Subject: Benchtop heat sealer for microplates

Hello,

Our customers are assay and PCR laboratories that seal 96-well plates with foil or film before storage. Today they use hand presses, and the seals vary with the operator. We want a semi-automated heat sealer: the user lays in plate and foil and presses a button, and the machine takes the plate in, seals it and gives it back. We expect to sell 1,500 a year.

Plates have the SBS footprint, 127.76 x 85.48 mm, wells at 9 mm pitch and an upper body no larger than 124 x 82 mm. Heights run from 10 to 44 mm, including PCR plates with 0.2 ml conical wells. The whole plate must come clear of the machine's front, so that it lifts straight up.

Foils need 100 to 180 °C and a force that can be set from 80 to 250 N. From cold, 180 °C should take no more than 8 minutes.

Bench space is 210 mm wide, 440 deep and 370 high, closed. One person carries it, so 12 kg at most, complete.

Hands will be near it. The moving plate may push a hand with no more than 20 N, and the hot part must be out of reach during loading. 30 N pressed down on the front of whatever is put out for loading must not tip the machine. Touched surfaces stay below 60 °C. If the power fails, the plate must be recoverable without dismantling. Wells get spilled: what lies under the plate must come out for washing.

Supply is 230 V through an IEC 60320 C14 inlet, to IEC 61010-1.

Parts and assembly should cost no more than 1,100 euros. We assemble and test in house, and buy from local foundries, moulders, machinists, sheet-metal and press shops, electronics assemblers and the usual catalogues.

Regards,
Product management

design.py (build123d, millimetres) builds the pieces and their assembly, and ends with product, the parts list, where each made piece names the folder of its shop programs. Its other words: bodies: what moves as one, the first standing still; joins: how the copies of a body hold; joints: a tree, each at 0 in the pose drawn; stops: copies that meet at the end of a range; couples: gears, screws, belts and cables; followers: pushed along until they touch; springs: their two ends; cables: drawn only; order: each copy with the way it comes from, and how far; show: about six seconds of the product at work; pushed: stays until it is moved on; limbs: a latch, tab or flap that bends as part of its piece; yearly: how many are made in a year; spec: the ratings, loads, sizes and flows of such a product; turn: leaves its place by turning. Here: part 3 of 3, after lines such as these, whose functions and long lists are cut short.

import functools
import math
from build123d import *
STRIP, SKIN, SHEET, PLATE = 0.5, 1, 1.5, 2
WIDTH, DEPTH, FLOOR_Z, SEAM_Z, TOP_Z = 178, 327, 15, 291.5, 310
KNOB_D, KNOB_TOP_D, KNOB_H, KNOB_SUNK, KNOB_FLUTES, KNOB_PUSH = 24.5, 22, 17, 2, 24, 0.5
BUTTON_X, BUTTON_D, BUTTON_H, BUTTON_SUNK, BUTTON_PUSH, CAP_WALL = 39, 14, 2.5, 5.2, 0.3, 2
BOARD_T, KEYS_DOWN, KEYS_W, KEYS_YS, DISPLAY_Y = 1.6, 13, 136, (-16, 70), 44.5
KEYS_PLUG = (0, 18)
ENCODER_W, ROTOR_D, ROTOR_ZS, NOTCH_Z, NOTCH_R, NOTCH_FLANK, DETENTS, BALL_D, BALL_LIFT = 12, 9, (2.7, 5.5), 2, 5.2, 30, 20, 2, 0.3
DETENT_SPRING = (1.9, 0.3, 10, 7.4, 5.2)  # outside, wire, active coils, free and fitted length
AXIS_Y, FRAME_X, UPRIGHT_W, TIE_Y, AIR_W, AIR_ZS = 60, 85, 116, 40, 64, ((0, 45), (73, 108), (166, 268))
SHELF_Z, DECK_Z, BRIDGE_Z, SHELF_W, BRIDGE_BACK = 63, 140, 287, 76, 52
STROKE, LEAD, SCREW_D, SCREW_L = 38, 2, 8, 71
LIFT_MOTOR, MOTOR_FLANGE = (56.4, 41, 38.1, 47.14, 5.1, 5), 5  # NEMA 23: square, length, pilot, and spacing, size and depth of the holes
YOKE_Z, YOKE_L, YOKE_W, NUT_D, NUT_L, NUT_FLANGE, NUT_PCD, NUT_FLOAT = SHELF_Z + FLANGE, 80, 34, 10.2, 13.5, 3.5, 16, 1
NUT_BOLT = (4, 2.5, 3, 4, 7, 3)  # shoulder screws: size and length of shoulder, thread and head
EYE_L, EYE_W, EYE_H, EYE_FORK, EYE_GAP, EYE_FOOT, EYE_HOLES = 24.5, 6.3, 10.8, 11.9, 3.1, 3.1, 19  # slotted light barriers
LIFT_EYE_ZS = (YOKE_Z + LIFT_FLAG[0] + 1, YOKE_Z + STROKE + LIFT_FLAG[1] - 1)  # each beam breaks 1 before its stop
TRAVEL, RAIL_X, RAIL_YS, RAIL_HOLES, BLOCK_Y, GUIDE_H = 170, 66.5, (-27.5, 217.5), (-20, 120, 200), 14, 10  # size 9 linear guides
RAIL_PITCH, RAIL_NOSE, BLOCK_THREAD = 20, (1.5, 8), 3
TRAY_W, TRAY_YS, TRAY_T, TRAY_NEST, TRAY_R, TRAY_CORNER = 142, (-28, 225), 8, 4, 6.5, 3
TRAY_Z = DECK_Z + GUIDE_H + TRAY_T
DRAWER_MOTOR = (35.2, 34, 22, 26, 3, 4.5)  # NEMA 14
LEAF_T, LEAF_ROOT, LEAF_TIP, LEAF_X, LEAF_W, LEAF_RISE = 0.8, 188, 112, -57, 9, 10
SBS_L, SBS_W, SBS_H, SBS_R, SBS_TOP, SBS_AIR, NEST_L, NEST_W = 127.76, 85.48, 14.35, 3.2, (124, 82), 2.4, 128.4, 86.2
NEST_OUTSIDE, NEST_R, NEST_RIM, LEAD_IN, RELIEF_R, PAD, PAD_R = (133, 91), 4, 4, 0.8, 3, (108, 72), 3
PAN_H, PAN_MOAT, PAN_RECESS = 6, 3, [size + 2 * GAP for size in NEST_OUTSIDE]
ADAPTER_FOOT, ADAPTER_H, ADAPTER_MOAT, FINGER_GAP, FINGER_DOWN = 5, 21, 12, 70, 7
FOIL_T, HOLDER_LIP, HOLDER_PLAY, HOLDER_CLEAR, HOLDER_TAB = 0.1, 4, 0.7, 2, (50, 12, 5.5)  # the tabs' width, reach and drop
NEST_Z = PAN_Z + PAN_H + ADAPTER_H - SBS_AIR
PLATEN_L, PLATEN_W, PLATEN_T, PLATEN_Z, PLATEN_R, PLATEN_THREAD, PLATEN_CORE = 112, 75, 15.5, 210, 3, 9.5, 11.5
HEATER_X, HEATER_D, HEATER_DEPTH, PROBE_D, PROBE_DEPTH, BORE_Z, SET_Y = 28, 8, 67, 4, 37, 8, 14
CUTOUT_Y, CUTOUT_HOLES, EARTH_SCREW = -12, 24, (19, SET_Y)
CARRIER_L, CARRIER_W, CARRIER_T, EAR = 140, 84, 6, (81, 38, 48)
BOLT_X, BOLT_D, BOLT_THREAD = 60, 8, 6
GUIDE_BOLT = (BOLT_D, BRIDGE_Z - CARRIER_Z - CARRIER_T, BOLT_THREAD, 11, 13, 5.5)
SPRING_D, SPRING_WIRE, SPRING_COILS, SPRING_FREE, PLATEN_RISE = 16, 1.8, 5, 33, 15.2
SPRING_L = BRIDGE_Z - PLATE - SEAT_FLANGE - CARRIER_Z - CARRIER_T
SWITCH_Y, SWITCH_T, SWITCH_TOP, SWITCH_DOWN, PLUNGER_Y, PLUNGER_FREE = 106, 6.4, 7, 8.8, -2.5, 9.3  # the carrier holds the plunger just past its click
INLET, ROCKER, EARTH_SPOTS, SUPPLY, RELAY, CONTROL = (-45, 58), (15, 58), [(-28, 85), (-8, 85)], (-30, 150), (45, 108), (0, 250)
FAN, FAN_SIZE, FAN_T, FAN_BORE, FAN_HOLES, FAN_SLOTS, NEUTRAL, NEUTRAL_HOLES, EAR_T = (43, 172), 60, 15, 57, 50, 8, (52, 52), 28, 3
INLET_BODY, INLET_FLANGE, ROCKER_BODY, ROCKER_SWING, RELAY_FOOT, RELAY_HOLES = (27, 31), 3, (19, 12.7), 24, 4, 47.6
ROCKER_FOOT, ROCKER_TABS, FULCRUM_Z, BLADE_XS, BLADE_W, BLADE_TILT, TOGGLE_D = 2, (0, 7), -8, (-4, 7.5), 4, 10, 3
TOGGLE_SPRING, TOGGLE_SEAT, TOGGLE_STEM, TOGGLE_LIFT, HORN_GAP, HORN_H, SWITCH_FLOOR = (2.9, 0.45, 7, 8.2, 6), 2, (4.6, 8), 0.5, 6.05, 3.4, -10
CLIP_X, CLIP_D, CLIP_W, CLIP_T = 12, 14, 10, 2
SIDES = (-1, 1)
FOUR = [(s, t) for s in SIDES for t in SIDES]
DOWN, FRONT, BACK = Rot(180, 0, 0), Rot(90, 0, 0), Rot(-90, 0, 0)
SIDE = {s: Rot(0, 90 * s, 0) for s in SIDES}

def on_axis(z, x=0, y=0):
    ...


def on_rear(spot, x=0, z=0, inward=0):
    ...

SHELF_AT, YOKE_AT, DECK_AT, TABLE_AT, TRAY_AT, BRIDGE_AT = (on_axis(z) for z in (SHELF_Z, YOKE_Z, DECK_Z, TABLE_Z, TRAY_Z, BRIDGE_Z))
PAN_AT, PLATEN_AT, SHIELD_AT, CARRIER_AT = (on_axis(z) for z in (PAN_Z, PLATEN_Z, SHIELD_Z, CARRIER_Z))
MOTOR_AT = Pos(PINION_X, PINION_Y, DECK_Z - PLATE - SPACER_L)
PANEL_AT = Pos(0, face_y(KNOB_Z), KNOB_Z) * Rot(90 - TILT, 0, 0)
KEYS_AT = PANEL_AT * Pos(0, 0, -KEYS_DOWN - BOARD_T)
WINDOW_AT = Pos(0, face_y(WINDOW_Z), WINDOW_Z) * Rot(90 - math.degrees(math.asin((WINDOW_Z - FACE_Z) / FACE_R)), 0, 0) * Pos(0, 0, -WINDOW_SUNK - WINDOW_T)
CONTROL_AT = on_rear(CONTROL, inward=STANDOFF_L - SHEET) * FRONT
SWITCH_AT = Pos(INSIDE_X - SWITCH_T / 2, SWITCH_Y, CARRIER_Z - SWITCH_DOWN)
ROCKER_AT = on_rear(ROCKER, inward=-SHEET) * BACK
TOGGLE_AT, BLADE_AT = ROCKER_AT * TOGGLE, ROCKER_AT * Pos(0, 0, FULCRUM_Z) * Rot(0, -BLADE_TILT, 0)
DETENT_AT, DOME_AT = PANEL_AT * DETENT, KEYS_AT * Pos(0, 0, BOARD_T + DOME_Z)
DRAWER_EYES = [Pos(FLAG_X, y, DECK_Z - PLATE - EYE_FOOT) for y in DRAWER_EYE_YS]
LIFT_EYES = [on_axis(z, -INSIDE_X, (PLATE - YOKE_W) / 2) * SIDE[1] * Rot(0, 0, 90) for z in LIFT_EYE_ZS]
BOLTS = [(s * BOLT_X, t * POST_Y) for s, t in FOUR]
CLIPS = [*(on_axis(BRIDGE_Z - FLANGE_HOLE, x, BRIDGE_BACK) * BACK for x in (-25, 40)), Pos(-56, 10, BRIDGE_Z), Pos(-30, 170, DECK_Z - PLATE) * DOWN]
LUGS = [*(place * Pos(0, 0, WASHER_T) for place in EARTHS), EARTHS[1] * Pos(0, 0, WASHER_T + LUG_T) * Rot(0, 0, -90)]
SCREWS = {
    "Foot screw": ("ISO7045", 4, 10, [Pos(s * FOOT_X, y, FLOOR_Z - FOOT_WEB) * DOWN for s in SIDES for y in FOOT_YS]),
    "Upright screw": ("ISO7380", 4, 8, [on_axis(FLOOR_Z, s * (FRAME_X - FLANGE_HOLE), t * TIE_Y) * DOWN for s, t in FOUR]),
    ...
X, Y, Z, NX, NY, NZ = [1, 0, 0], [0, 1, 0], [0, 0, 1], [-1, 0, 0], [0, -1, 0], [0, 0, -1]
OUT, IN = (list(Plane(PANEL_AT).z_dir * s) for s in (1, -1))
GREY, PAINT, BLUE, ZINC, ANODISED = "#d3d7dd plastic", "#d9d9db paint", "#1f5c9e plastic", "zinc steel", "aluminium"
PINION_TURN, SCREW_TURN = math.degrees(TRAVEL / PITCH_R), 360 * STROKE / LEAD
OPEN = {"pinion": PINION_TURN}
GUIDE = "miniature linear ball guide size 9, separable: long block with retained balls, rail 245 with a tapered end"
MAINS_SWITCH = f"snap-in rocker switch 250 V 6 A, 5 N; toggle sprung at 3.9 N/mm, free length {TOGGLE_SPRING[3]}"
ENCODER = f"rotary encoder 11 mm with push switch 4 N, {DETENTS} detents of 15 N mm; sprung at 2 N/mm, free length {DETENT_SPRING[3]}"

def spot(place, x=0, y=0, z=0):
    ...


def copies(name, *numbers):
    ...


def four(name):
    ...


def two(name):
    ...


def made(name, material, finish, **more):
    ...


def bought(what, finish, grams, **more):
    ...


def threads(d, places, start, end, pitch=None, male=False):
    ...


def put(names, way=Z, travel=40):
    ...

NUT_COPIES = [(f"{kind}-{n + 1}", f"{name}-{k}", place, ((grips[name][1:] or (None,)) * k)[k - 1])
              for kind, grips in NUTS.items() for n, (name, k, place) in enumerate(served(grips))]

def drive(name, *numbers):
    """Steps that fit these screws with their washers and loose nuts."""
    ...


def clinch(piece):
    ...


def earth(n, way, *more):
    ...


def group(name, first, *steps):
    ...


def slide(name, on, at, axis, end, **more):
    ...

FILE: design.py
def hinge(name, at, axis, end, **more):
    return {"name": name, "type": "hinge", "on": "frame", "moves": name, "at": at, "axis": axis, "range": [0, end], **more}


def cable(colour, d, *points):
    """A cable through points of the frame; a point given with a body's name moves with that body."""
    bodies, path = zip(*[(p[0], Vector(p[1])) if isinstance(p[0], str) else ("frame", Vector(p)) for p in points])
    ways = [(path[min(k + 1, len(path) - 1)] - path[max(k - 1, 0)]).normalized() for k in range(len(path))]
    return {"d": d, "finish": f"{colour} plastic", "through": [[body, list(p), list(way)] for body, p, way in zip(bodies, path, ways)]}


def act(name, joint, start, end, grip, at, by, curve):
    return {"act": name, "joint": joint, "from": start, "to": end, "grip": grip, "at": at, "hold": "Base-1", "by": by, "curve": curve, "source": "worked"}


def lead(place, x, y, z, out=12):
    """A terminal, and a point straight out from it."""
    return spot(place, x, y, z), spot(place, x, y, z + out)


def plug(name, x=0):
    """The way into a plug of the control board, or into its pin x from the middle."""
    return lead(CONTROL_AT * Pos(PLUGS[name]), x, 0, BOARD_T, 22)[::-1]


def clipped(n, x=0, z=0):
    """The way through a cable clip, x and z off its middle."""
    return [spot(CLIPS[n], CLIP_X + x, s * CLIP_W, CLIP_D / 2 + z) for s in SIDES]


def to_head(n, x, z):
    """From the rear up to a clip on the bridge, and down through it; below hangs the slack for the head's stroke."""
    top, bottom = clipped(n, x, z)
    return [(top[0], 200 + z, 262), (top[0], top[1] + 14, 297 + z), top, bottom]


# Terminals
INLET_L, INLET_N, INLET_E = (lead(on_rear(INLET, inward=-SHEET) * FRONT, x, z, 25) for x, z in ((7, 3), (-7, 3), (0, 7)))
SWITCH_IN, SWITCH_OUT = (lead(ROCKER_AT, x, 0, -17, -12) for x in ROCKER_TABS)
SUPPLY_L, SUPPLY_N, SUPPLY_E, SUPPLY_MINUS, SUPPLY_PLUS = (lead(on_rear(SUPPLY) * FRONT, 9.5 * k, -42, 16) for k in range(-2, 3))
RELAY_IN, RELAY_OUT, RELAY_MINUS, RELAY_PLUS = (lead(on_rear(RELAY) * FRONT, 14 * s, 22 * t, 25) for t, s in FOUR)
EARTH_IN, EARTH_OUT, EARTH_BASE, EARTH_HEAD, EARTH_SUPPLY = (lead(place * Pos(0, 0, 1.5) * BACK, 0, 0, 14, 6) for place in LUGS)
NEUTRALS = [lead(on_rear(NEUTRAL) * FRONT, 4.5 * k - 6.75, 0, 14) for k in range(4)]
EYE_LEADS = [lead(eye * SIDE[1], -1, 0, EYE_L / 2, 4) for eye in DRAWER_EYES + LIFT_EYES]
HEATER_ENDS = [[[("platen", p) for p in lead(PLATEN_AT * Pos(s * HEATER_X, PLATEN_W / 2, BORE_Z) * BACK, 1.5 * t, 0, 4)] for t in SIDES] for s in SIDES]
CUTOUT_FRONT, CUTOUT_BACK = (("platen", spot(PLATEN_AT, 0, CUTOUT_Y + 14 * s, PLATEN_T + 11.8)) for s in SIDES)
PLUGS = {"supply": (-46, -30), "relay": (48, -30), "lift motor": (-22, -30), "drawer motor": (14, -30), "probe": (33, -30), "fan": (-4, -30), "panel": (-30, 31),
         "microswitch": (45, 31), "drawer out": (57, 16), "drawer in": (57, 2), "lift down": (-58, -8), "lift up": (-58, 8)}
BAY_Y = TRAY_YS[1] + 25  # cables rise behind the deck
HOLDER_GRIP = spot(on_axis(NEST_Z + SBS_H - HOLDER_TAB[2]), y=-8 - SBS_TOP[1] / 2)

product = {
    "name": "Semi-automated microplate heat sealer",
    "yearly": 1500,
    "pieces": {
        **made("Base", "steel DC01", PAINT), **made("Left panel", "steel DC01", PAINT), **made("Right panel", "steel DC01", PAINT),
        **made("Top cover", "steel DC01", PAINT), **made("Rear panel", "steel DC01", PAINT), **made("Foot", "rubber NBR", "black rubber"),
        **made("Bezel", "ABS V0", GREY), **made("Brow", "ABS V0", GREY), **made("Control panel", "ABS V0", GREY), **made("Drawer front", "ABS V0", GREY),
        **made("Window", "PET", "#07120e plastic"), **made("Knob", "ABS", BLUE), **made("Button", "ABS", BLUE),  # the window is smoked, and the display shines through it
        **made("Upright", "steel DC01", ZINC), **made("Shelf", "steel DC01", ZINC), **made("Deck", "steel DC01", ZINC), **made("Bridge", "steel DC01", ZINC),
        **made("Front wall", "steel DC01", ZINC), **made("Yoke", "steel DC01", ZINC), **made("Drawer bracket", "steel DC01", ZINC),
        **made("Guide rod", "stainless steel 420", "stainless steel"), **made("Guide bush", "phosphor bronze", "bronze"), **made("Table", "aluminium 6061-T6", ANODISED),
        **made("Tray", "aluminium 6061-T6", ANODISED), **made("Rack", "acetal (POM)", "black plastic"), **made("Pinion", "brass C360", "brass"),
        **made("Release tab", "stainless spring steel 301", "stainless steel"), **made("Finger guard", "steel DC01", "black paint"),
        **made("Support pan", "aluminium 6061-T6", ANODISED), **made("Adapter", "aluminium 6061-T6", ANODISED), **made("Seal holder", "stainless steel 304", "stainless steel"),
        **made("Platen", "aluminium 6061-T6", "dark grey paint"), **made("Lagging", "ceramic fibre board", "white ceramic"),  # the platen's coat is PTFE
        **made("Heat shield", "stainless steel 304", "stainless steel"), **made("Carrier", "aluminium 5052-H32", "aluminium"),
        **made("Spring seat", "phosphor bronze", "bronze"), **made("Spring", "spring steel", "steel"),
        **made("Display board", "FR4", "green plastic"), **made("Control board", "FR4", "green plastic"),
        **made("Snap dome", "stainless spring steel 301", "stainless steel", flexible=True),  # in series the encoder's maker presses and fits it
        **{name: {"bought": f"{standard} {'' if standard == 'TAPPING' else 'M'}{d}x{length}"} for name, (standard, d, length, _) in SCREWS.items()},
        "Platen screw": {"bought": "ISO4762 M4x35", "material": "stainless steel 304", "finish": "stainless steel"}, "Dowel": {"bought": "ISO2338 6x10", "finish": "stainless steel"},
        "Set screw": {"bought": "ISO4026 M3x4"}, "Standoff": {"bought": "STANDOFF M3x8"}, "Earth stud": {"bought": "STUD M4x12"}, "Earth nut": {"bought": "ISO4032 M4"},
        "Relay stud": {"bought": "STUD M4x12"}, "Relay nut": {"bought": "ISO10511 M4"}, "Lock nut": {"bought": "ISO10511 M3"}, "Switch nut": {"bought": "ISO4032 M2"},
        "Clinch nut M3": {"bought": "CLINCH M3"}, "Clinch nut M4": {"bought": "CLINCH M4"}, "Foot washer": {"bought": "ISO7089 M4"}, "Wave washer": {"bought": "DIN137 M4"},
        "Ring terminal": bought("crimp ring terminal M4", "brass", 1, material="copper"),
        **{name: bought(f"toothed lock washer DIN 6797 A{bore}", ZINC, grams, material="steel")
           for name, bore, grams in (("Earth washer", 4.3, 0.14), ("Toothed washer M4", 4.3, 0.14), ("Toothed washer M3", 3.2, 0.08))},
        "Cable clip": bought("cable P-clip 12, heat-stabilised nylon", "black plastic", 1, material="PA6"),
        "Knob ring": bought("spring compression ring for knobs, bore 8", "steel", 0.4, material="spring steel"),
        "Motor spacer": bought("round spacer 6 x 3.2 x 10", "aluminium", 1, material="aluminium"),
        "Guide bolt": bought("shoulder screw ISO 7379 8 x 35 M6", "blackened steel", 21, material="steel",
                             threads=threads(BOLT_THREAD, [Pos(0, 0, -GUIDE_BOLT[1])], 0, -GUIDE_BOLT[3], male=True)),
        "Nut bolt": bought("shoulder screw 4 x 2.5 M3", "stainless steel", 1.3, material="stainless steel", threads=threads(3, [Pos(0, 0, -NUT_BOLT[1])], 0, -NUT_BOLT[3], male=True)),
        "Insulating post": bought("steatite spacer 10 x 4.5 x 10", "white ceramic", 1.7, material="ceramic"),
        "Lift motor": bought("lead-screw stepper motor NEMA 23, Tr8x2, 24 V 12 W, 0.55 Nm", "black paint", 450),
        "Lead screw": bought("lead-screw stepper motor NEMA 23, Tr8x2, 24 V 12 W, 0.55 Nm", "steel", 40, material="steel",
                             threads=threads(SCREW_D, [Pos()], 2, SCREW_L, LEAD, True)),
        "Lead nut": bought("flange nut Tr8x2", "bronze", 12, material="bronze",
                           threads=threads(SCREW_D, [Pos()], -NUT_L, 0, LEAD) + threads(3, PolarLocations(NUT_PCD / 2, 4), 0, -NUT_FLANGE)),
        "Drawer motor": bought("stepper motor NEMA 14, 24 V 5 W, 0.14 Nm", "black paint", 170, threads=threads(3, GridLocations(DRAWER_MOTOR[3], DRAWER_MOTOR[3], 2, 2), 0, -DRAWER_MOTOR[5])),
        "Motor shaft": bought("stepper motor NEMA 14, 24 V 5 W, 0.14 Nm", "steel", 6, material="steel"),
        "Rail": bought(GUIDE, "stainless steel", 93, material="steel"),
        "Rail block": bought(GUIDE, "stainless steel", 26, material="steel", threads=threads(3, GridLocations(15, 16, 2, 2), 0, BLOCK_THREAD)),
        "Light barrier": bought("slotted photoelectric switch 5 V, gap 3.1", "black plastic", 3),
        "Microswitch": bought("subminiature microswitch 5 V 0.1 A, 125 C, differential up to 0.1 mm", "black plastic", 2),
        "Microswitch plunger": bought("subminiature microswitch 5 V 0.1 A, 125 C, differential up to 0.1 mm", "red plastic", 0.1),
        "Heater": bought("cartridge heater 8 x 70, 230 V 130 W", "stainless steel", 20, material="stainless steel"),
        "Temperature probe": bought("Pt1000 temperature sensor 4 x 40", "stainless steel", 3, material="stainless steel"),
        "Thermal cut-out": bought("bimetal thermal cut-out 240 C with manual reset, 250 V 10 A, ceramic", "white ceramic", 6, material="ceramic"),
        "Mains inlet": bought("mains inlet IEC 60320 C14 with fuse 5 x 20, 250 V 4 A", "black plastic", 20),
        "Mains switch": bought(MAINS_SWITCH, "black plastic", 3.6), "Rocker": bought(MAINS_SWITCH, "black plastic", 1), "Contact blade": bought(MAINS_SWITCH, "brass", 0.2, material="brass"),
        "Rocker spring": bought(MAINS_SWITCH, "steel", 0.09, material="spring steel"), "Rocker plunger": bought(MAINS_SWITCH, "white plastic", 0.03, material="PA6"),
        "Power supply": bought("enclosed power supply 230 V to 24 V 50 W", "aluminium", 230, threads=threads(3, GridLocations(0, 55, 1, 2), 0, 5)),
        "Solid-state relay": bought("solid-state relay 250 V 10 A, input 3 to 32 V", "black plastic", 90),
        "Fan": bought("axial fan 60 x 15, 24 V 1.5 W, 28 m3/h", "black plastic", 40),  # it blows out through the rear panel
        "Terminal block": bought("terminal block for the neutral, one pole with four clamps, 250 V 16 A", "blue plastic", 8),
        "Display": bought("OLED display module 2.4 inch, green, 5 V 0.3 W", "green plastic", 15),
        "Encoder": bought(ENCODER, "steel", 2.8), "Encoder bush": bought(ENCODER, "steel", 1.2), "Encoder shaft": bought(ENCODER, "aluminium", 2),
        "Detent spring": bought(ENCODER, "steel", 0.04, material="spring steel"), "Detent ball": bought(ENCODER, "steel", 0.03, material="steel"),
        "Key switch": bought("tactile switch 6 x 6 x 13.5, 2.6 N", "black plastic", 0.3), "Key stem": bought("tactile switch 6 x 6 x 13.5, 2.6 N", "black plastic", 0.1),
        "Microplate": bought("96-well microplate, SBS", "white plastic", 45, material="PP", prop=True),
        "Foil": bought("heat-sealing foil sheet", "aluminium", 1.5, material="aluminium"),
    },
    "bodies": {
        "frame": ["Base-1"],
        "pinion": ["Pinion-1", "Motor shaft-1", "Set screw-1"],
        "drawer": ["Tray-1", "Rack-1", "Release tab-1", "Drawer bracket-1", "Drawer front-1", "Finger guard-1", *two("Rail"),
                   *(copy for name in ("Rail screw", "Rack screw", "Tab screw", "Bracket screw", "Guard screw", "Door screw") for copy in copies(name))],
        "screw": ["Lead screw-1"],
        "lift": ["Table-1", "Yoke-1", "Lead nut-1", *two("Guide rod"), *two("Nut bolt"), *copies("Rod screw"), *copies("Table screw")],
        "pan": ["Support pan-1", *two("Dowel")], "adapter": ["Adapter-1"], "plate": ["Microplate-1", "Foil-1"], "holder": ["Seal holder-1"],
        "platen": ["Platen-1", "Carrier-1", "Heat shield-1", "Lagging-1", "Temperature probe-1", "Thermal cut-out-1", "Earth washer-4", "Ring terminal-4", "Earth screw-1", *two("Heater"),
                   *copies("Set screw", 2, 3, 4), *copies("Cut-out screw"), *copies("Platen screw"), *four("Wave washer"), *copies("Insulating post", *range(1, 9)), *four("Guide bolt")],
        "plunger": ["Microswitch plunger-1"],
        "knob": ["Knob-1", "Knob ring-1", "Encoder shaft-1", "Detent spring-1"], "detent": ["Detent ball-1"], "plate key": ["Button-1", "Key stem-1"], "run key": ["Button-2", "Key stem-2"],
        "rocker": ["Rocker-1", "Rocker spring-1"], "toggle": ["Rocker plunger-1"], "blade": ["Contact blade-1"],
    },
    "joins": [
        ["Foil-1", "Microplate-1", "rests"], ["Window-1", "Control panel-1", "glue"], ["Mains switch-1", "Rear panel-1", "snap"], *([dowel, "Support pan-1", "press"] for dowel in two("Dowel")),
        ["Knob-1", "Encoder shaft-1", "press"], ["Knob ring-1", "Knob-1", "press"],  # the ring springs on and clamps the slit hub; it is drawn closed
        *([button, stem, "press"] for button, stem in zip(two("Button"), two("Key stem"))),  # a light push fit; the flange behind the panel keeps each cap in
        *([part, "Display board-1", "solder"] for part in ("Display-1", "Encoder-1", *two("Key switch"))),  # by pins that are not drawn
        # Studs, standoffs and nuts are clinched: the sheet flows into a groove that is not drawn
        *([part, "Rear panel-1", "press"] for part in (*two("Earth stud"), *two("Relay stud"), *four("Standoff"))), ["Earth stud-3", "Base-1", "press"],
        *([copy, host, "press"] for copy, _, _, host in NUT_COPIES if host),
    ],
    "joints": [
        hinge("pinion", spot(MOTOR_AT), NZ, PINION_TURN),  # the live motor holds the drawer with 14 N; without power it slides by hand
        slide("drawer", "frame", [0, BLOCK_Y, DECK_Z + GUIDE_H / 2], NY, TRAVEL),  # with the release tab pressed it pulls right out of its blocks
        hinge("screw", spot(SHELF_AT), NZ, SCREW_TURN),
        slide("lift", "frame", spot(DECK_AT), Z, STROKE),
        slide("pan", "drawer", spot(TRAY_AT), Z, STROKE, lifts_off=True, comes_out=True, after=OPEN),
        slide("adapter", "pan", spot(PAN_AT, z=PAN_H), Z, 20, lifts_off=True, comes_out=True, after=OPEN),
        slide("plate", "adapter", spot(on_axis(NEST_Z)), Z, 20, lifts_off=True, comes_out=True, after=OPEN),
        slide("holder", "plate", spot(on_axis(NEST_Z + SBS_H)), Z, 20, lifts_off=True, comes_out=True, after=OPEN),
        slide("platen", "frame", spot(BRIDGE_AT), Z, PLATEN_RISE),
        slide("plunger", "frame", spot(SWITCH_AT, y=PLUNGER_Y), Z, PLUNGER_FREE - SWITCH_DOWN),
        {"name": "knob", "type": "turn-slide", "on": "frame", "moves": "knob", "at": spot(PANEL_AT), "axis": IN, "range": {"slide": [0, KNOB_PUSH], "turn": [0, 360]}},  # it turns without end
        slide("plate key", "frame", spot(PANEL_AT, -BUTTON_X), IN, BUTTON_PUSH),
        slide("run key", "frame", spot(PANEL_AT, BUTTON_X), IN, BUTTON_PUSH),
        slide("detent", "knob", spot(DETENT_AT, z=DETENT_SPRING[4]), list(-Plane(DETENT_AT).z_dir), BALL_LIFT),
        hinge("rocker", spot(ROCKER_AT), Z, ROCKER_SWING, holds_by=["Rocker plunger-1", "Contact blade-1"]),
        slide("toggle", "rocker", spot(TOGGLE_AT, z=TOGGLE_SPRING[4]), list(-Plane(TOGGLE_AT).z_dir), TOGGLE_LIFT),
        hinge("blade", spot(BLADE_AT), NZ, 2 * BLADE_TILT),
    ],
    "limbs": [{"name": "release", "of": "Release tab-1", "box": [[-TRAY_W / 2 - 1, LEAF_TIP - AXIS_Y - 1, -1], [LEAF_X + 1, LEAF_ROOT - AXIS_Y, 16]],
               "at": [LEAF_X, LEAF_ROOT, TRAY_Z], "axis": X, "range": [0, LEAF_RISE]}],

    "stops": [
        {"joint": "drawer", "at": 0, "between": ["Tray-1", "Deck-1"]}, {"joint": "drawer", "at": TRAVEL, "between": ["release", "Front wall-1"]},
        {"joint": "lift", "at": 0, "between": ["Yoke-1", "Shelf-1"]}, {"joint": "lift", "at": STROKE, "between": ["Yoke-1", "Guide bush-1"]},
        {"joint": "platen", "at": 0, "between": ["Guide bolt-1", "Bridge-1"]}, {"joint": "platen", "at": PLATEN_RISE, "between": ["Carrier-1", "Spring seat-1"]},
        *({"joint": "rocker", "at": end, "between": ["Rocker-1", "Mains switch-1"]} for end in (0, ROCKER_SWING)),
        *({"joint": "blade", "at": end, "between": ["Contact blade-1", "Mains switch-1"]} for end in (0, 2 * BLADE_TILT)),
    ],
    "couples": [
        {"follows": "drawer", "drive": "pinion", "ratio": TRAVEL / PINION_TURN, "between": ["Rack-1", "Pinion-1"]},
        {"follows": "lift", "drive": "screw", "ratio": LEAD / 360, "between": ["Lead nut-1", "Lead screw-1"]},
    ],
    "followers": [
        {"joint": "pan", "between": ["Support pan-1", "Table-1"], "toward": -1},
        {"joint": "platen", "between": ["Platen-1", "Foil-1"], "toward": -1},
        {"joint": "plunger", "between": ["Microswitch plunger-1", "Carrier-1"], "toward": 1},
        {"joint": "detent", "between": ["Detent ball-1", "Encoder-1"], "toward": -1},
        {"joint": "blade", "between": ["Contact blade-1", "Rocker-1"], "pushed": True},
        {"joint": "toggle", "between": ["Rocker plunger-1", "Contact blade-1"], "toward": -1},
    ],
    "springs": [
        *({"copy": name, "from": ["platen", spot(CARRIER_AT, x, y, CARRIER_T)], "to": ["frame", spot(CARRIER_AT, x, y, CARRIER_T + SPRING_L)]} for name, (x, y) in zip(four("Spring"), BOLTS)),
        {"copy": "Detent spring-1", "from": ["knob", spot(DETENT_AT)], "to": ["detent", spot(DETENT_AT, z=DETENT_SPRING[4])]},
        {"copy": "Rocker spring-1", "from": ["rocker", spot(TOGGLE_AT)], "to": ["toggle", spot(TOGGLE_AT, z=TOGGLE_SPRING[4])]},
    ],
    "cables": [
        # Mains: fused inlet, switch, then the supply and the heater branch through relay and cut-out; wires to the head have PTFE insulation
        cable("brown", 2.4, *INLET_L, *SWITCH_IN[::-1]),
        cable("brown", 2.4, *SWITCH_OUT, *RELAY_IN[::-1]),
        cable("brown", 2.4, *RELAY_IN, (-20, 280, 92), *SUPPLY_L[::-1]),
        cable("blue", 2.4, *INLET_N, (0, 280, 48), *NEUTRALS[0][::-1]),
        cable("blue", 2.4, *NEUTRALS[1], (0, 275, 80), *SUPPLY_N[::-1]),
        cable("brown", 2.4, *RELAY_OUT, (25, BAY_Y, 190), *to_head(0, 2, -2), (-6, 112, 241), ("platen", spot(PLATEN_AT, -4, 30, PLATEN_T + 15)), CUTOUT_BACK),
        *(cable("white", 2, CUTOUT_FRONT, ("platen", spot(PLATEN_AT, s * 22, -20, PLATEN_T + 15)), ("platen", spot(PLATEN_AT, s * 25, 44, PLATEN_T + 14)), *ends[0][::-1])
          for s, ends in zip(SIDES, HEATER_ENDS)),
        *(cable("blue", 2, *ends[1], (s * 20 - 5, 128, 240), *to_head(0, 2 * s, 2)[::-1], (s * 4 + 10, BAY_Y, 190), (50, 270, 80), *clamp[::-1])
          for s, ends, clamp in zip(SIDES, HEATER_ENDS, NEUTRALS[2:])),
        # Protective earth, one wire to a lug
        cable("green", 2.4, *INLET_E, *EARTH_IN[::-1]),
        cable("green", 2.4, *EARTH_SUPPLY, (-12, 300, 70), *SUPPLY_E[::-1]),
        cable("green", 2.4, *SUPPLY_E, (-22, 290, 60), (-15, 308, 30), *EARTH_BASE[::-1]),
        cable("green", 2.4, *EARTH_OUT, (14, 295, 100), (-10, BAY_Y + 10, 170), *to_head(0, -2, -2), (2, 112, 241),
              *(("platen", p) for p in (spot(PLATEN_AT, 0, 22, PLATEN_T + 15), *EARTH_HEAD[::-1]))),
        # 24 V and signals; the cores of a motor's, sensor's or the panel's lead are drawn as one cable
        cable("red", 2, *SUPPLY_PLUS, (-15, 282, 118), (-40, 280, 180), *plug("supply", -2)),
        cable("black", 2, *SUPPLY_MINUS, (-22, 282, 118), (-35, 280, 180), *plug("supply", 2)),
        *(cable(colour, 1.4, *lead(on_rear(FAN) * FRONT, s, FAN_BORE / 2, FAN_T), *plug("fan", 1.25 * s)) for colour, s in zip(("red", "black"), SIDES)),
        cable("red", 1.6, *RELAY_PLUS, *plug("relay", -1.25)),
        cable("black", 1.6, *RELAY_MINUS, *plug("relay", 1.25)),
        cable("grey", 4, *lead(on_axis(32) * BACK, 0, 0, LIFT_MOTOR[0] / 2), (-15, 140, 115), *clipped(3, 0, 3)[::-1], (-20, BAY_Y, 135), *plug("lift motor")),
        cable("grey", 4, *lead(MOTOR_AT * Pos(0, 0, -26) * SIDE[1], 0, 0, DRAWER_MOTOR[0] / 2, 8), (66, 100, 105), (0, 140, 126), *clipped(3, 3, -1)[::-1], (5, BAY_Y, 135), *plug("drawer motor")),
        cable("white", 2.5, *(("platen", p) for p in lead(PLATEN_AT * Pos(0, PLATEN_W / 2, BORE_Z) * BACK, 0, 0, 4)), (40, 126, 238), *to_head(1, -2, 0)[::-1], *plug("probe")),
        *(cable("white", 1.4, *lead(SWITCH_AT, 0, 8 * s, -7, -8 + 2 * s), (66, 126 + 2 * s, 232), *to_head(1, 2, 2 * s)[::-1], *plug("microswitch", 1.25 * s)) for s in SIDES),
        cable("grey", 4, spot(KEYS_AT, *KEYS_PLUG, -3.5), spot(KEYS_AT, KEYS_PLUG[0], KEYS_PLUG[1] + 13, -3.5), (-16, -16.5, 281), (-36, -15, 291), *clipped(2), (-44, 120, 296), *plug("panel")),
        cable("grey", 2.5, *EYE_LEADS[0], (-24, 24, 126), (-54, 40, 125), (-52, 90, 127), (-35, 140, 130), *clipped(3, -3, -2)[::-1], (-25, BAY_Y, 135), *plug("drawer out")),
        cable("grey", 2.5, *EYE_LEADS[1], (-22, 218, 130), (-30, BAY_Y, 135), *plug("drawer in")),
        *(cable("grey", 2.5, *leads, (-74, 100, z + 6), (-35, 140, 124), *clipped(3, x, dz)[::-1], (-35, BAY_Y, 135), *plug(name))
          for leads, z, x, dz, name in zip(EYE_LEADS[2:], LIFT_EYE_ZS, (-4, 0), (1, -3), ("lift down", "lift up"))),
    ],
    "order": [
        {"put": ["Base-1"]}, *clinch("Base-1"), put("Earth stud-3", NZ, 15), *earth(3, Z), put(four("Foot"), NZ), *drive("Foot screw"),
        group("left upright", "Upright-1", *clinch("Upright-1"), put(copies("Light barrier", 3, 4), X), *drive("Barrier screw", 5, 6, 7, 8)),
        put("@left upright"), *drive("Upright screw", 1, 2),
        group("yoke", "Yoke-1", put("Lead nut-1", NZ), put(two("Nut bolt"), Z, 10), put(two("Guide rod")), *drive("Rod screw")),
        group("lift", "Shelf-1", *clinch("Shelf-1"), put(["Lift motor-1", "Lead screw-1"], NZ, 90), *drive("Lift motor screw"), put("@yoke", Z, 80)),
        {"put": ["@lift"], "path": [[20, 0, 0], [0, 0, 240]]}, *drive("Shelf screw", 1, 2),
        {"group": "drawer motor", "steps": [{"put": ["Drawer motor-1", "Motor shaft-1"]}, put(four("Motor spacer"))]},
        group("drawer", "Tray-1", put([*two("Rail"), *two("Rail block")], NZ), *drive("Rail screw"), put("Rack-1", NZ), *drive("Rack screw"),
              put("Release tab-1"), *drive("Tab screw"), put("Finger guard-1"), *drive("Guard screw")),
        group("deck", "Deck-1", *clinch("Deck-1"), put(two("Guide bush"), NZ), *drive("Bush screw"), put(two("Light barrier"), NZ), *drive("Barrier screw", 1, 2, 3, 4),
              put("Cable clip-4", NZ), *drive("Clip screw", 4), put("@drawer motor", NZ), *drive("Drawer motor screw"),
              put("Pinion-1"), put("Set screw-1", NX, 10), put("@drawer"), *drive("Block screw")),
        put("@deck", Z, 160), *drive("Deck screw", 1, 2), put("Table-1"), *drive("Table screw"),
        group("right upright", "Upright-2", *clinch("Upright-2"), put(["Microswitch-1", "Microswitch plunger-1"], NX), *drive("Switch screw")),
        {"put": ["@right upright"], "path": [[0, 0, 18], [40, 0, 0]]}, *drive("Upright screw", 3, 4), *drive("Shelf screw", 3, 4), *drive("Deck screw", 3, 4),
        group("pan", "Support pan-1", put(two("Dowel"), NZ, 12)),
        put("@pan"), put("Adapter-1"), put("Microplate-1"), put("Foil-1"), put("Seal holder-1"),  # the user lays these in the open drawer of the finished machine
        group("bridge", "Bridge-1", *clinch("Bridge-1"), put(two("Cable clip"), Y), put("Cable clip-3"), *drive("Clip screw", 1, 2, 3)),
        group("head", "Platen-1", put([*two("Heater"), "Temperature probe-1"], Y, 85), put(copies("Set screw", 2, 3, 4), Z, 10),
              put(four("Insulating post")), put("Lagging-1"), put("Thermal cut-out-1"), *drive("Cut-out screw"), *earth(4, Z),
              put("Heat shield-1"), put(copies("Insulating post", 5, 6, 7, 8)), put("Carrier-1"), *drive("Platen screw"), put(four("Spring")), put(four("Spring seat")), put("@bridge"), put(four("Guide bolt"), Z, 50)),
        put("@head", Z, 90), *drive("Bridge screw"),
        put("Front wall-1", NY), *drive("Wall screw"),
        group("drawer front", "Drawer front-1", put("Drawer bracket-1", Y), *drive("Door screw")),
        put("@drawer front", NY), *drive("Bracket screw"),
        group("encoder", "Encoder-1", put("Snap dome-1", OUT), put(["Encoder shaft-1", "Detent spring-1", "Detent ball-1", "Encoder bush-1"], OUT)),
        group("keys", "Display board-1", put("@encoder", OUT), put([*two("Key switch"), *two("Key stem")], OUT), put("Display-1", OUT), put(two("Button"), OUT)),
        group("knob", "Knob-1", put("Knob ring-1", IN)),
        group("bezel", "Bezel-1", put("@keys", IN), put("Control panel-1", OUT), *drive("Panel screw"), put("Window-1", list(Plane(WINDOW_AT).z_dir)), put("@knob", OUT)),
        put("@bezel", NY, 60), *drive("Bezel screw"),
        group("rear", "Rear panel-1", *clinch("Rear panel-1"), put([*two("Earth stud"), *two("Relay stud"), *four("Standoff")], Y, 15), *earth(1, NY), *earth(2, NY, 5),
              put("Mains inlet-1", Y), *drive("Inlet screw"), put(["Mains switch-1", "Rocker-1", "Rocker spring-1", "Rocker plunger-1", "Contact blade-1"], Y),
              put(["Power supply-1", "Solid-state relay-1", "Control board-1"], NY),
              *drive("Supply screw"), put(two("Relay nut"), NY, 25), *drive("Board screw"), put(["Fan-1", "Terminal block-1"], NY), *drive("Fan screw"), *drive("Terminal screw")),
        put("@rear", Y, 60), *drive("Rear screw"),
        put("Left panel-1", NX), put("Right panel-1", X), *drive("Side screw"), *drive("Flange screw"),
        group("cover", "Top cover-1", put("Brow-1"), *drive("Brow screw")),
        {"put": ["@cover"], "path": [[0, 16, 0], [0, 0, 40]]}, *drive("Cover screw"),
    ],
    "show": [
        {"move": {"rocker": ROCKER_SWING}, "seconds": 0.3}, {"light": True, "seconds": 0.3}, {"move": {"knob.turn": 180}, "seconds": 0.6},
        {"move": {"plate key": BUTTON_PUSH}, "seconds": 0.1}, {"move": {"plate key": 0, **OPEN}, "seconds": 1.3},
        {"move": {"plate": 20}, "seconds": 0.4}, {"move": {"plate": 0}, "seconds": 0.4},
        {"move": {"run key": BUTTON_PUSH}, "seconds": 0.1}, {"move": {"run key": 0, "pinion": 0}, "seconds": 1.2},
        {"move": {"screw": 360 * 30 / LEAD}, "seconds": 0.7}, {"move": {"screw": 0}, "seconds": 0.6}, {"move": OPEN, "seconds": 1.1},
    ],
    "spec": {
        "size": [WIDTH, None, 330], "grams": 9600, "volts": 230, "watts": 300, "hot": {"Platen-1": 200, "Heater-1": 240, "Heater-2": 240},  # mass without pan, adapter, plate and holder
        "mates": [["Adapter-1", "SBS nest"], ["Support pan-1", "SBS nest"], ["Adapter-1", "pitch 9"], ["Adapter-1", "tube 0.2 hole"], ["Microplate-1", "SBS plate"]],
        "wetted": ["Microplate-1", "Foil-1"], "meets": ["water", "ethanol"],
        "work": [{"drive": "screw", "by": "motor", "out": "lift", "travel": STROKE, "newtons": 300, "rated": 550},
                 {"drive": "pinion", "by": "motor", "out": "drawer", "travel": TRAVEL, "newtons": 5, "rated": 140}],
        "loads": [{"on": "Table-1", "newtons": 300, "way": NZ, "at": spot(TABLE_AT)}],
        "acts": [
            act("switch on", "rocker", 0, ROCKER_SWING, "Rocker-1", spot(ROCKER_AT, -5, 0, 5), ["Rocker spring-1", ["Rocker plunger-1", "Contact blade-1"]],
                [[0, 0], [0.5, 5], [9, 3.5], [12, 1.8], [15, 0], [23, -1.3], [ROCKER_SWING, 4]]),
            act("key press", "knob.slide", 0, KNOB_PUSH, "Knob-1", spot(PANEL_AT, z=KNOB_H), ["Snap dome-1"], [[0, 0], [0.02, 2.7], [0.2, 4.4], [0.4, 2.7], [KNOB_PUSH, 5]]),
            act("knob detent", "knob.turn", 0, 18, "Knob-1", spot(PANEL_AT, z=KNOB_H / 2), ["Detent spring-1", ["Detent ball-1", "Encoder-1"]],
                [[0, 0], [0.5, 15], [3.5, 13.5], [9, 3], [14.5, -5], [17.5, -6], [18, 0]]),
            act("key press", "plate key", 0, BUTTON_PUSH, "Button-1", spot(PANEL_AT, -BUTTON_X, z=BUTTON_H), ["bought snap dome"], [[0, 0], [0.15, 2.6], [0.25, 1.4], [BUTTON_PUSH, 3]]),
            act("lift", "adapter", 0, 20, "Adapter-1", spot(on_axis(NEST_Z - 6), SBS_L / 3, -NEST_OUTSIDE[1] / 2), ["weight"], [[0, 0], [0.5, 5.8], [20, 5.8]]),
            act("plate in nest", "plate", 20, 0, "Microplate-1", spot(on_axis(NEST_Z + 2), FINGER_GAP / 2 - 5, -SBS_W / 2), ["weight"], [[20, -0.7], [0.5, -0.7], [0, 1]]),
            {"act": "thin pick", "mate": "sealing foil", "hold": "Base-1", "by": ["weight"], "curve": [[0, 0], [0.5, 0.02], [20, 0.02]], "source": "worked"},
            act("lay on the seal holder", "holder", 20, 0, "Seal holder-1", HOLDER_GRIP, ["weight"], [[20, -0.2], [0.5, -0.2], [0, 0]]),
            act("key press", "run key", 0, BUTTON_PUSH, "Button-2", spot(PANEL_AT, BUTTON_X, z=BUTTON_H), ["bought snap dome"], [[0, 0], [0.15, 2.6], [0.25, 1.4], [BUTTON_PUSH, 3]]),
            act("lift off the seal holder", "holder", 0, 20, "Seal holder-1", HOLDER_GRIP, ["weight"], [[0, 0], [0.5, 0.2], [20, 0.2]]),
        ],
    },
}
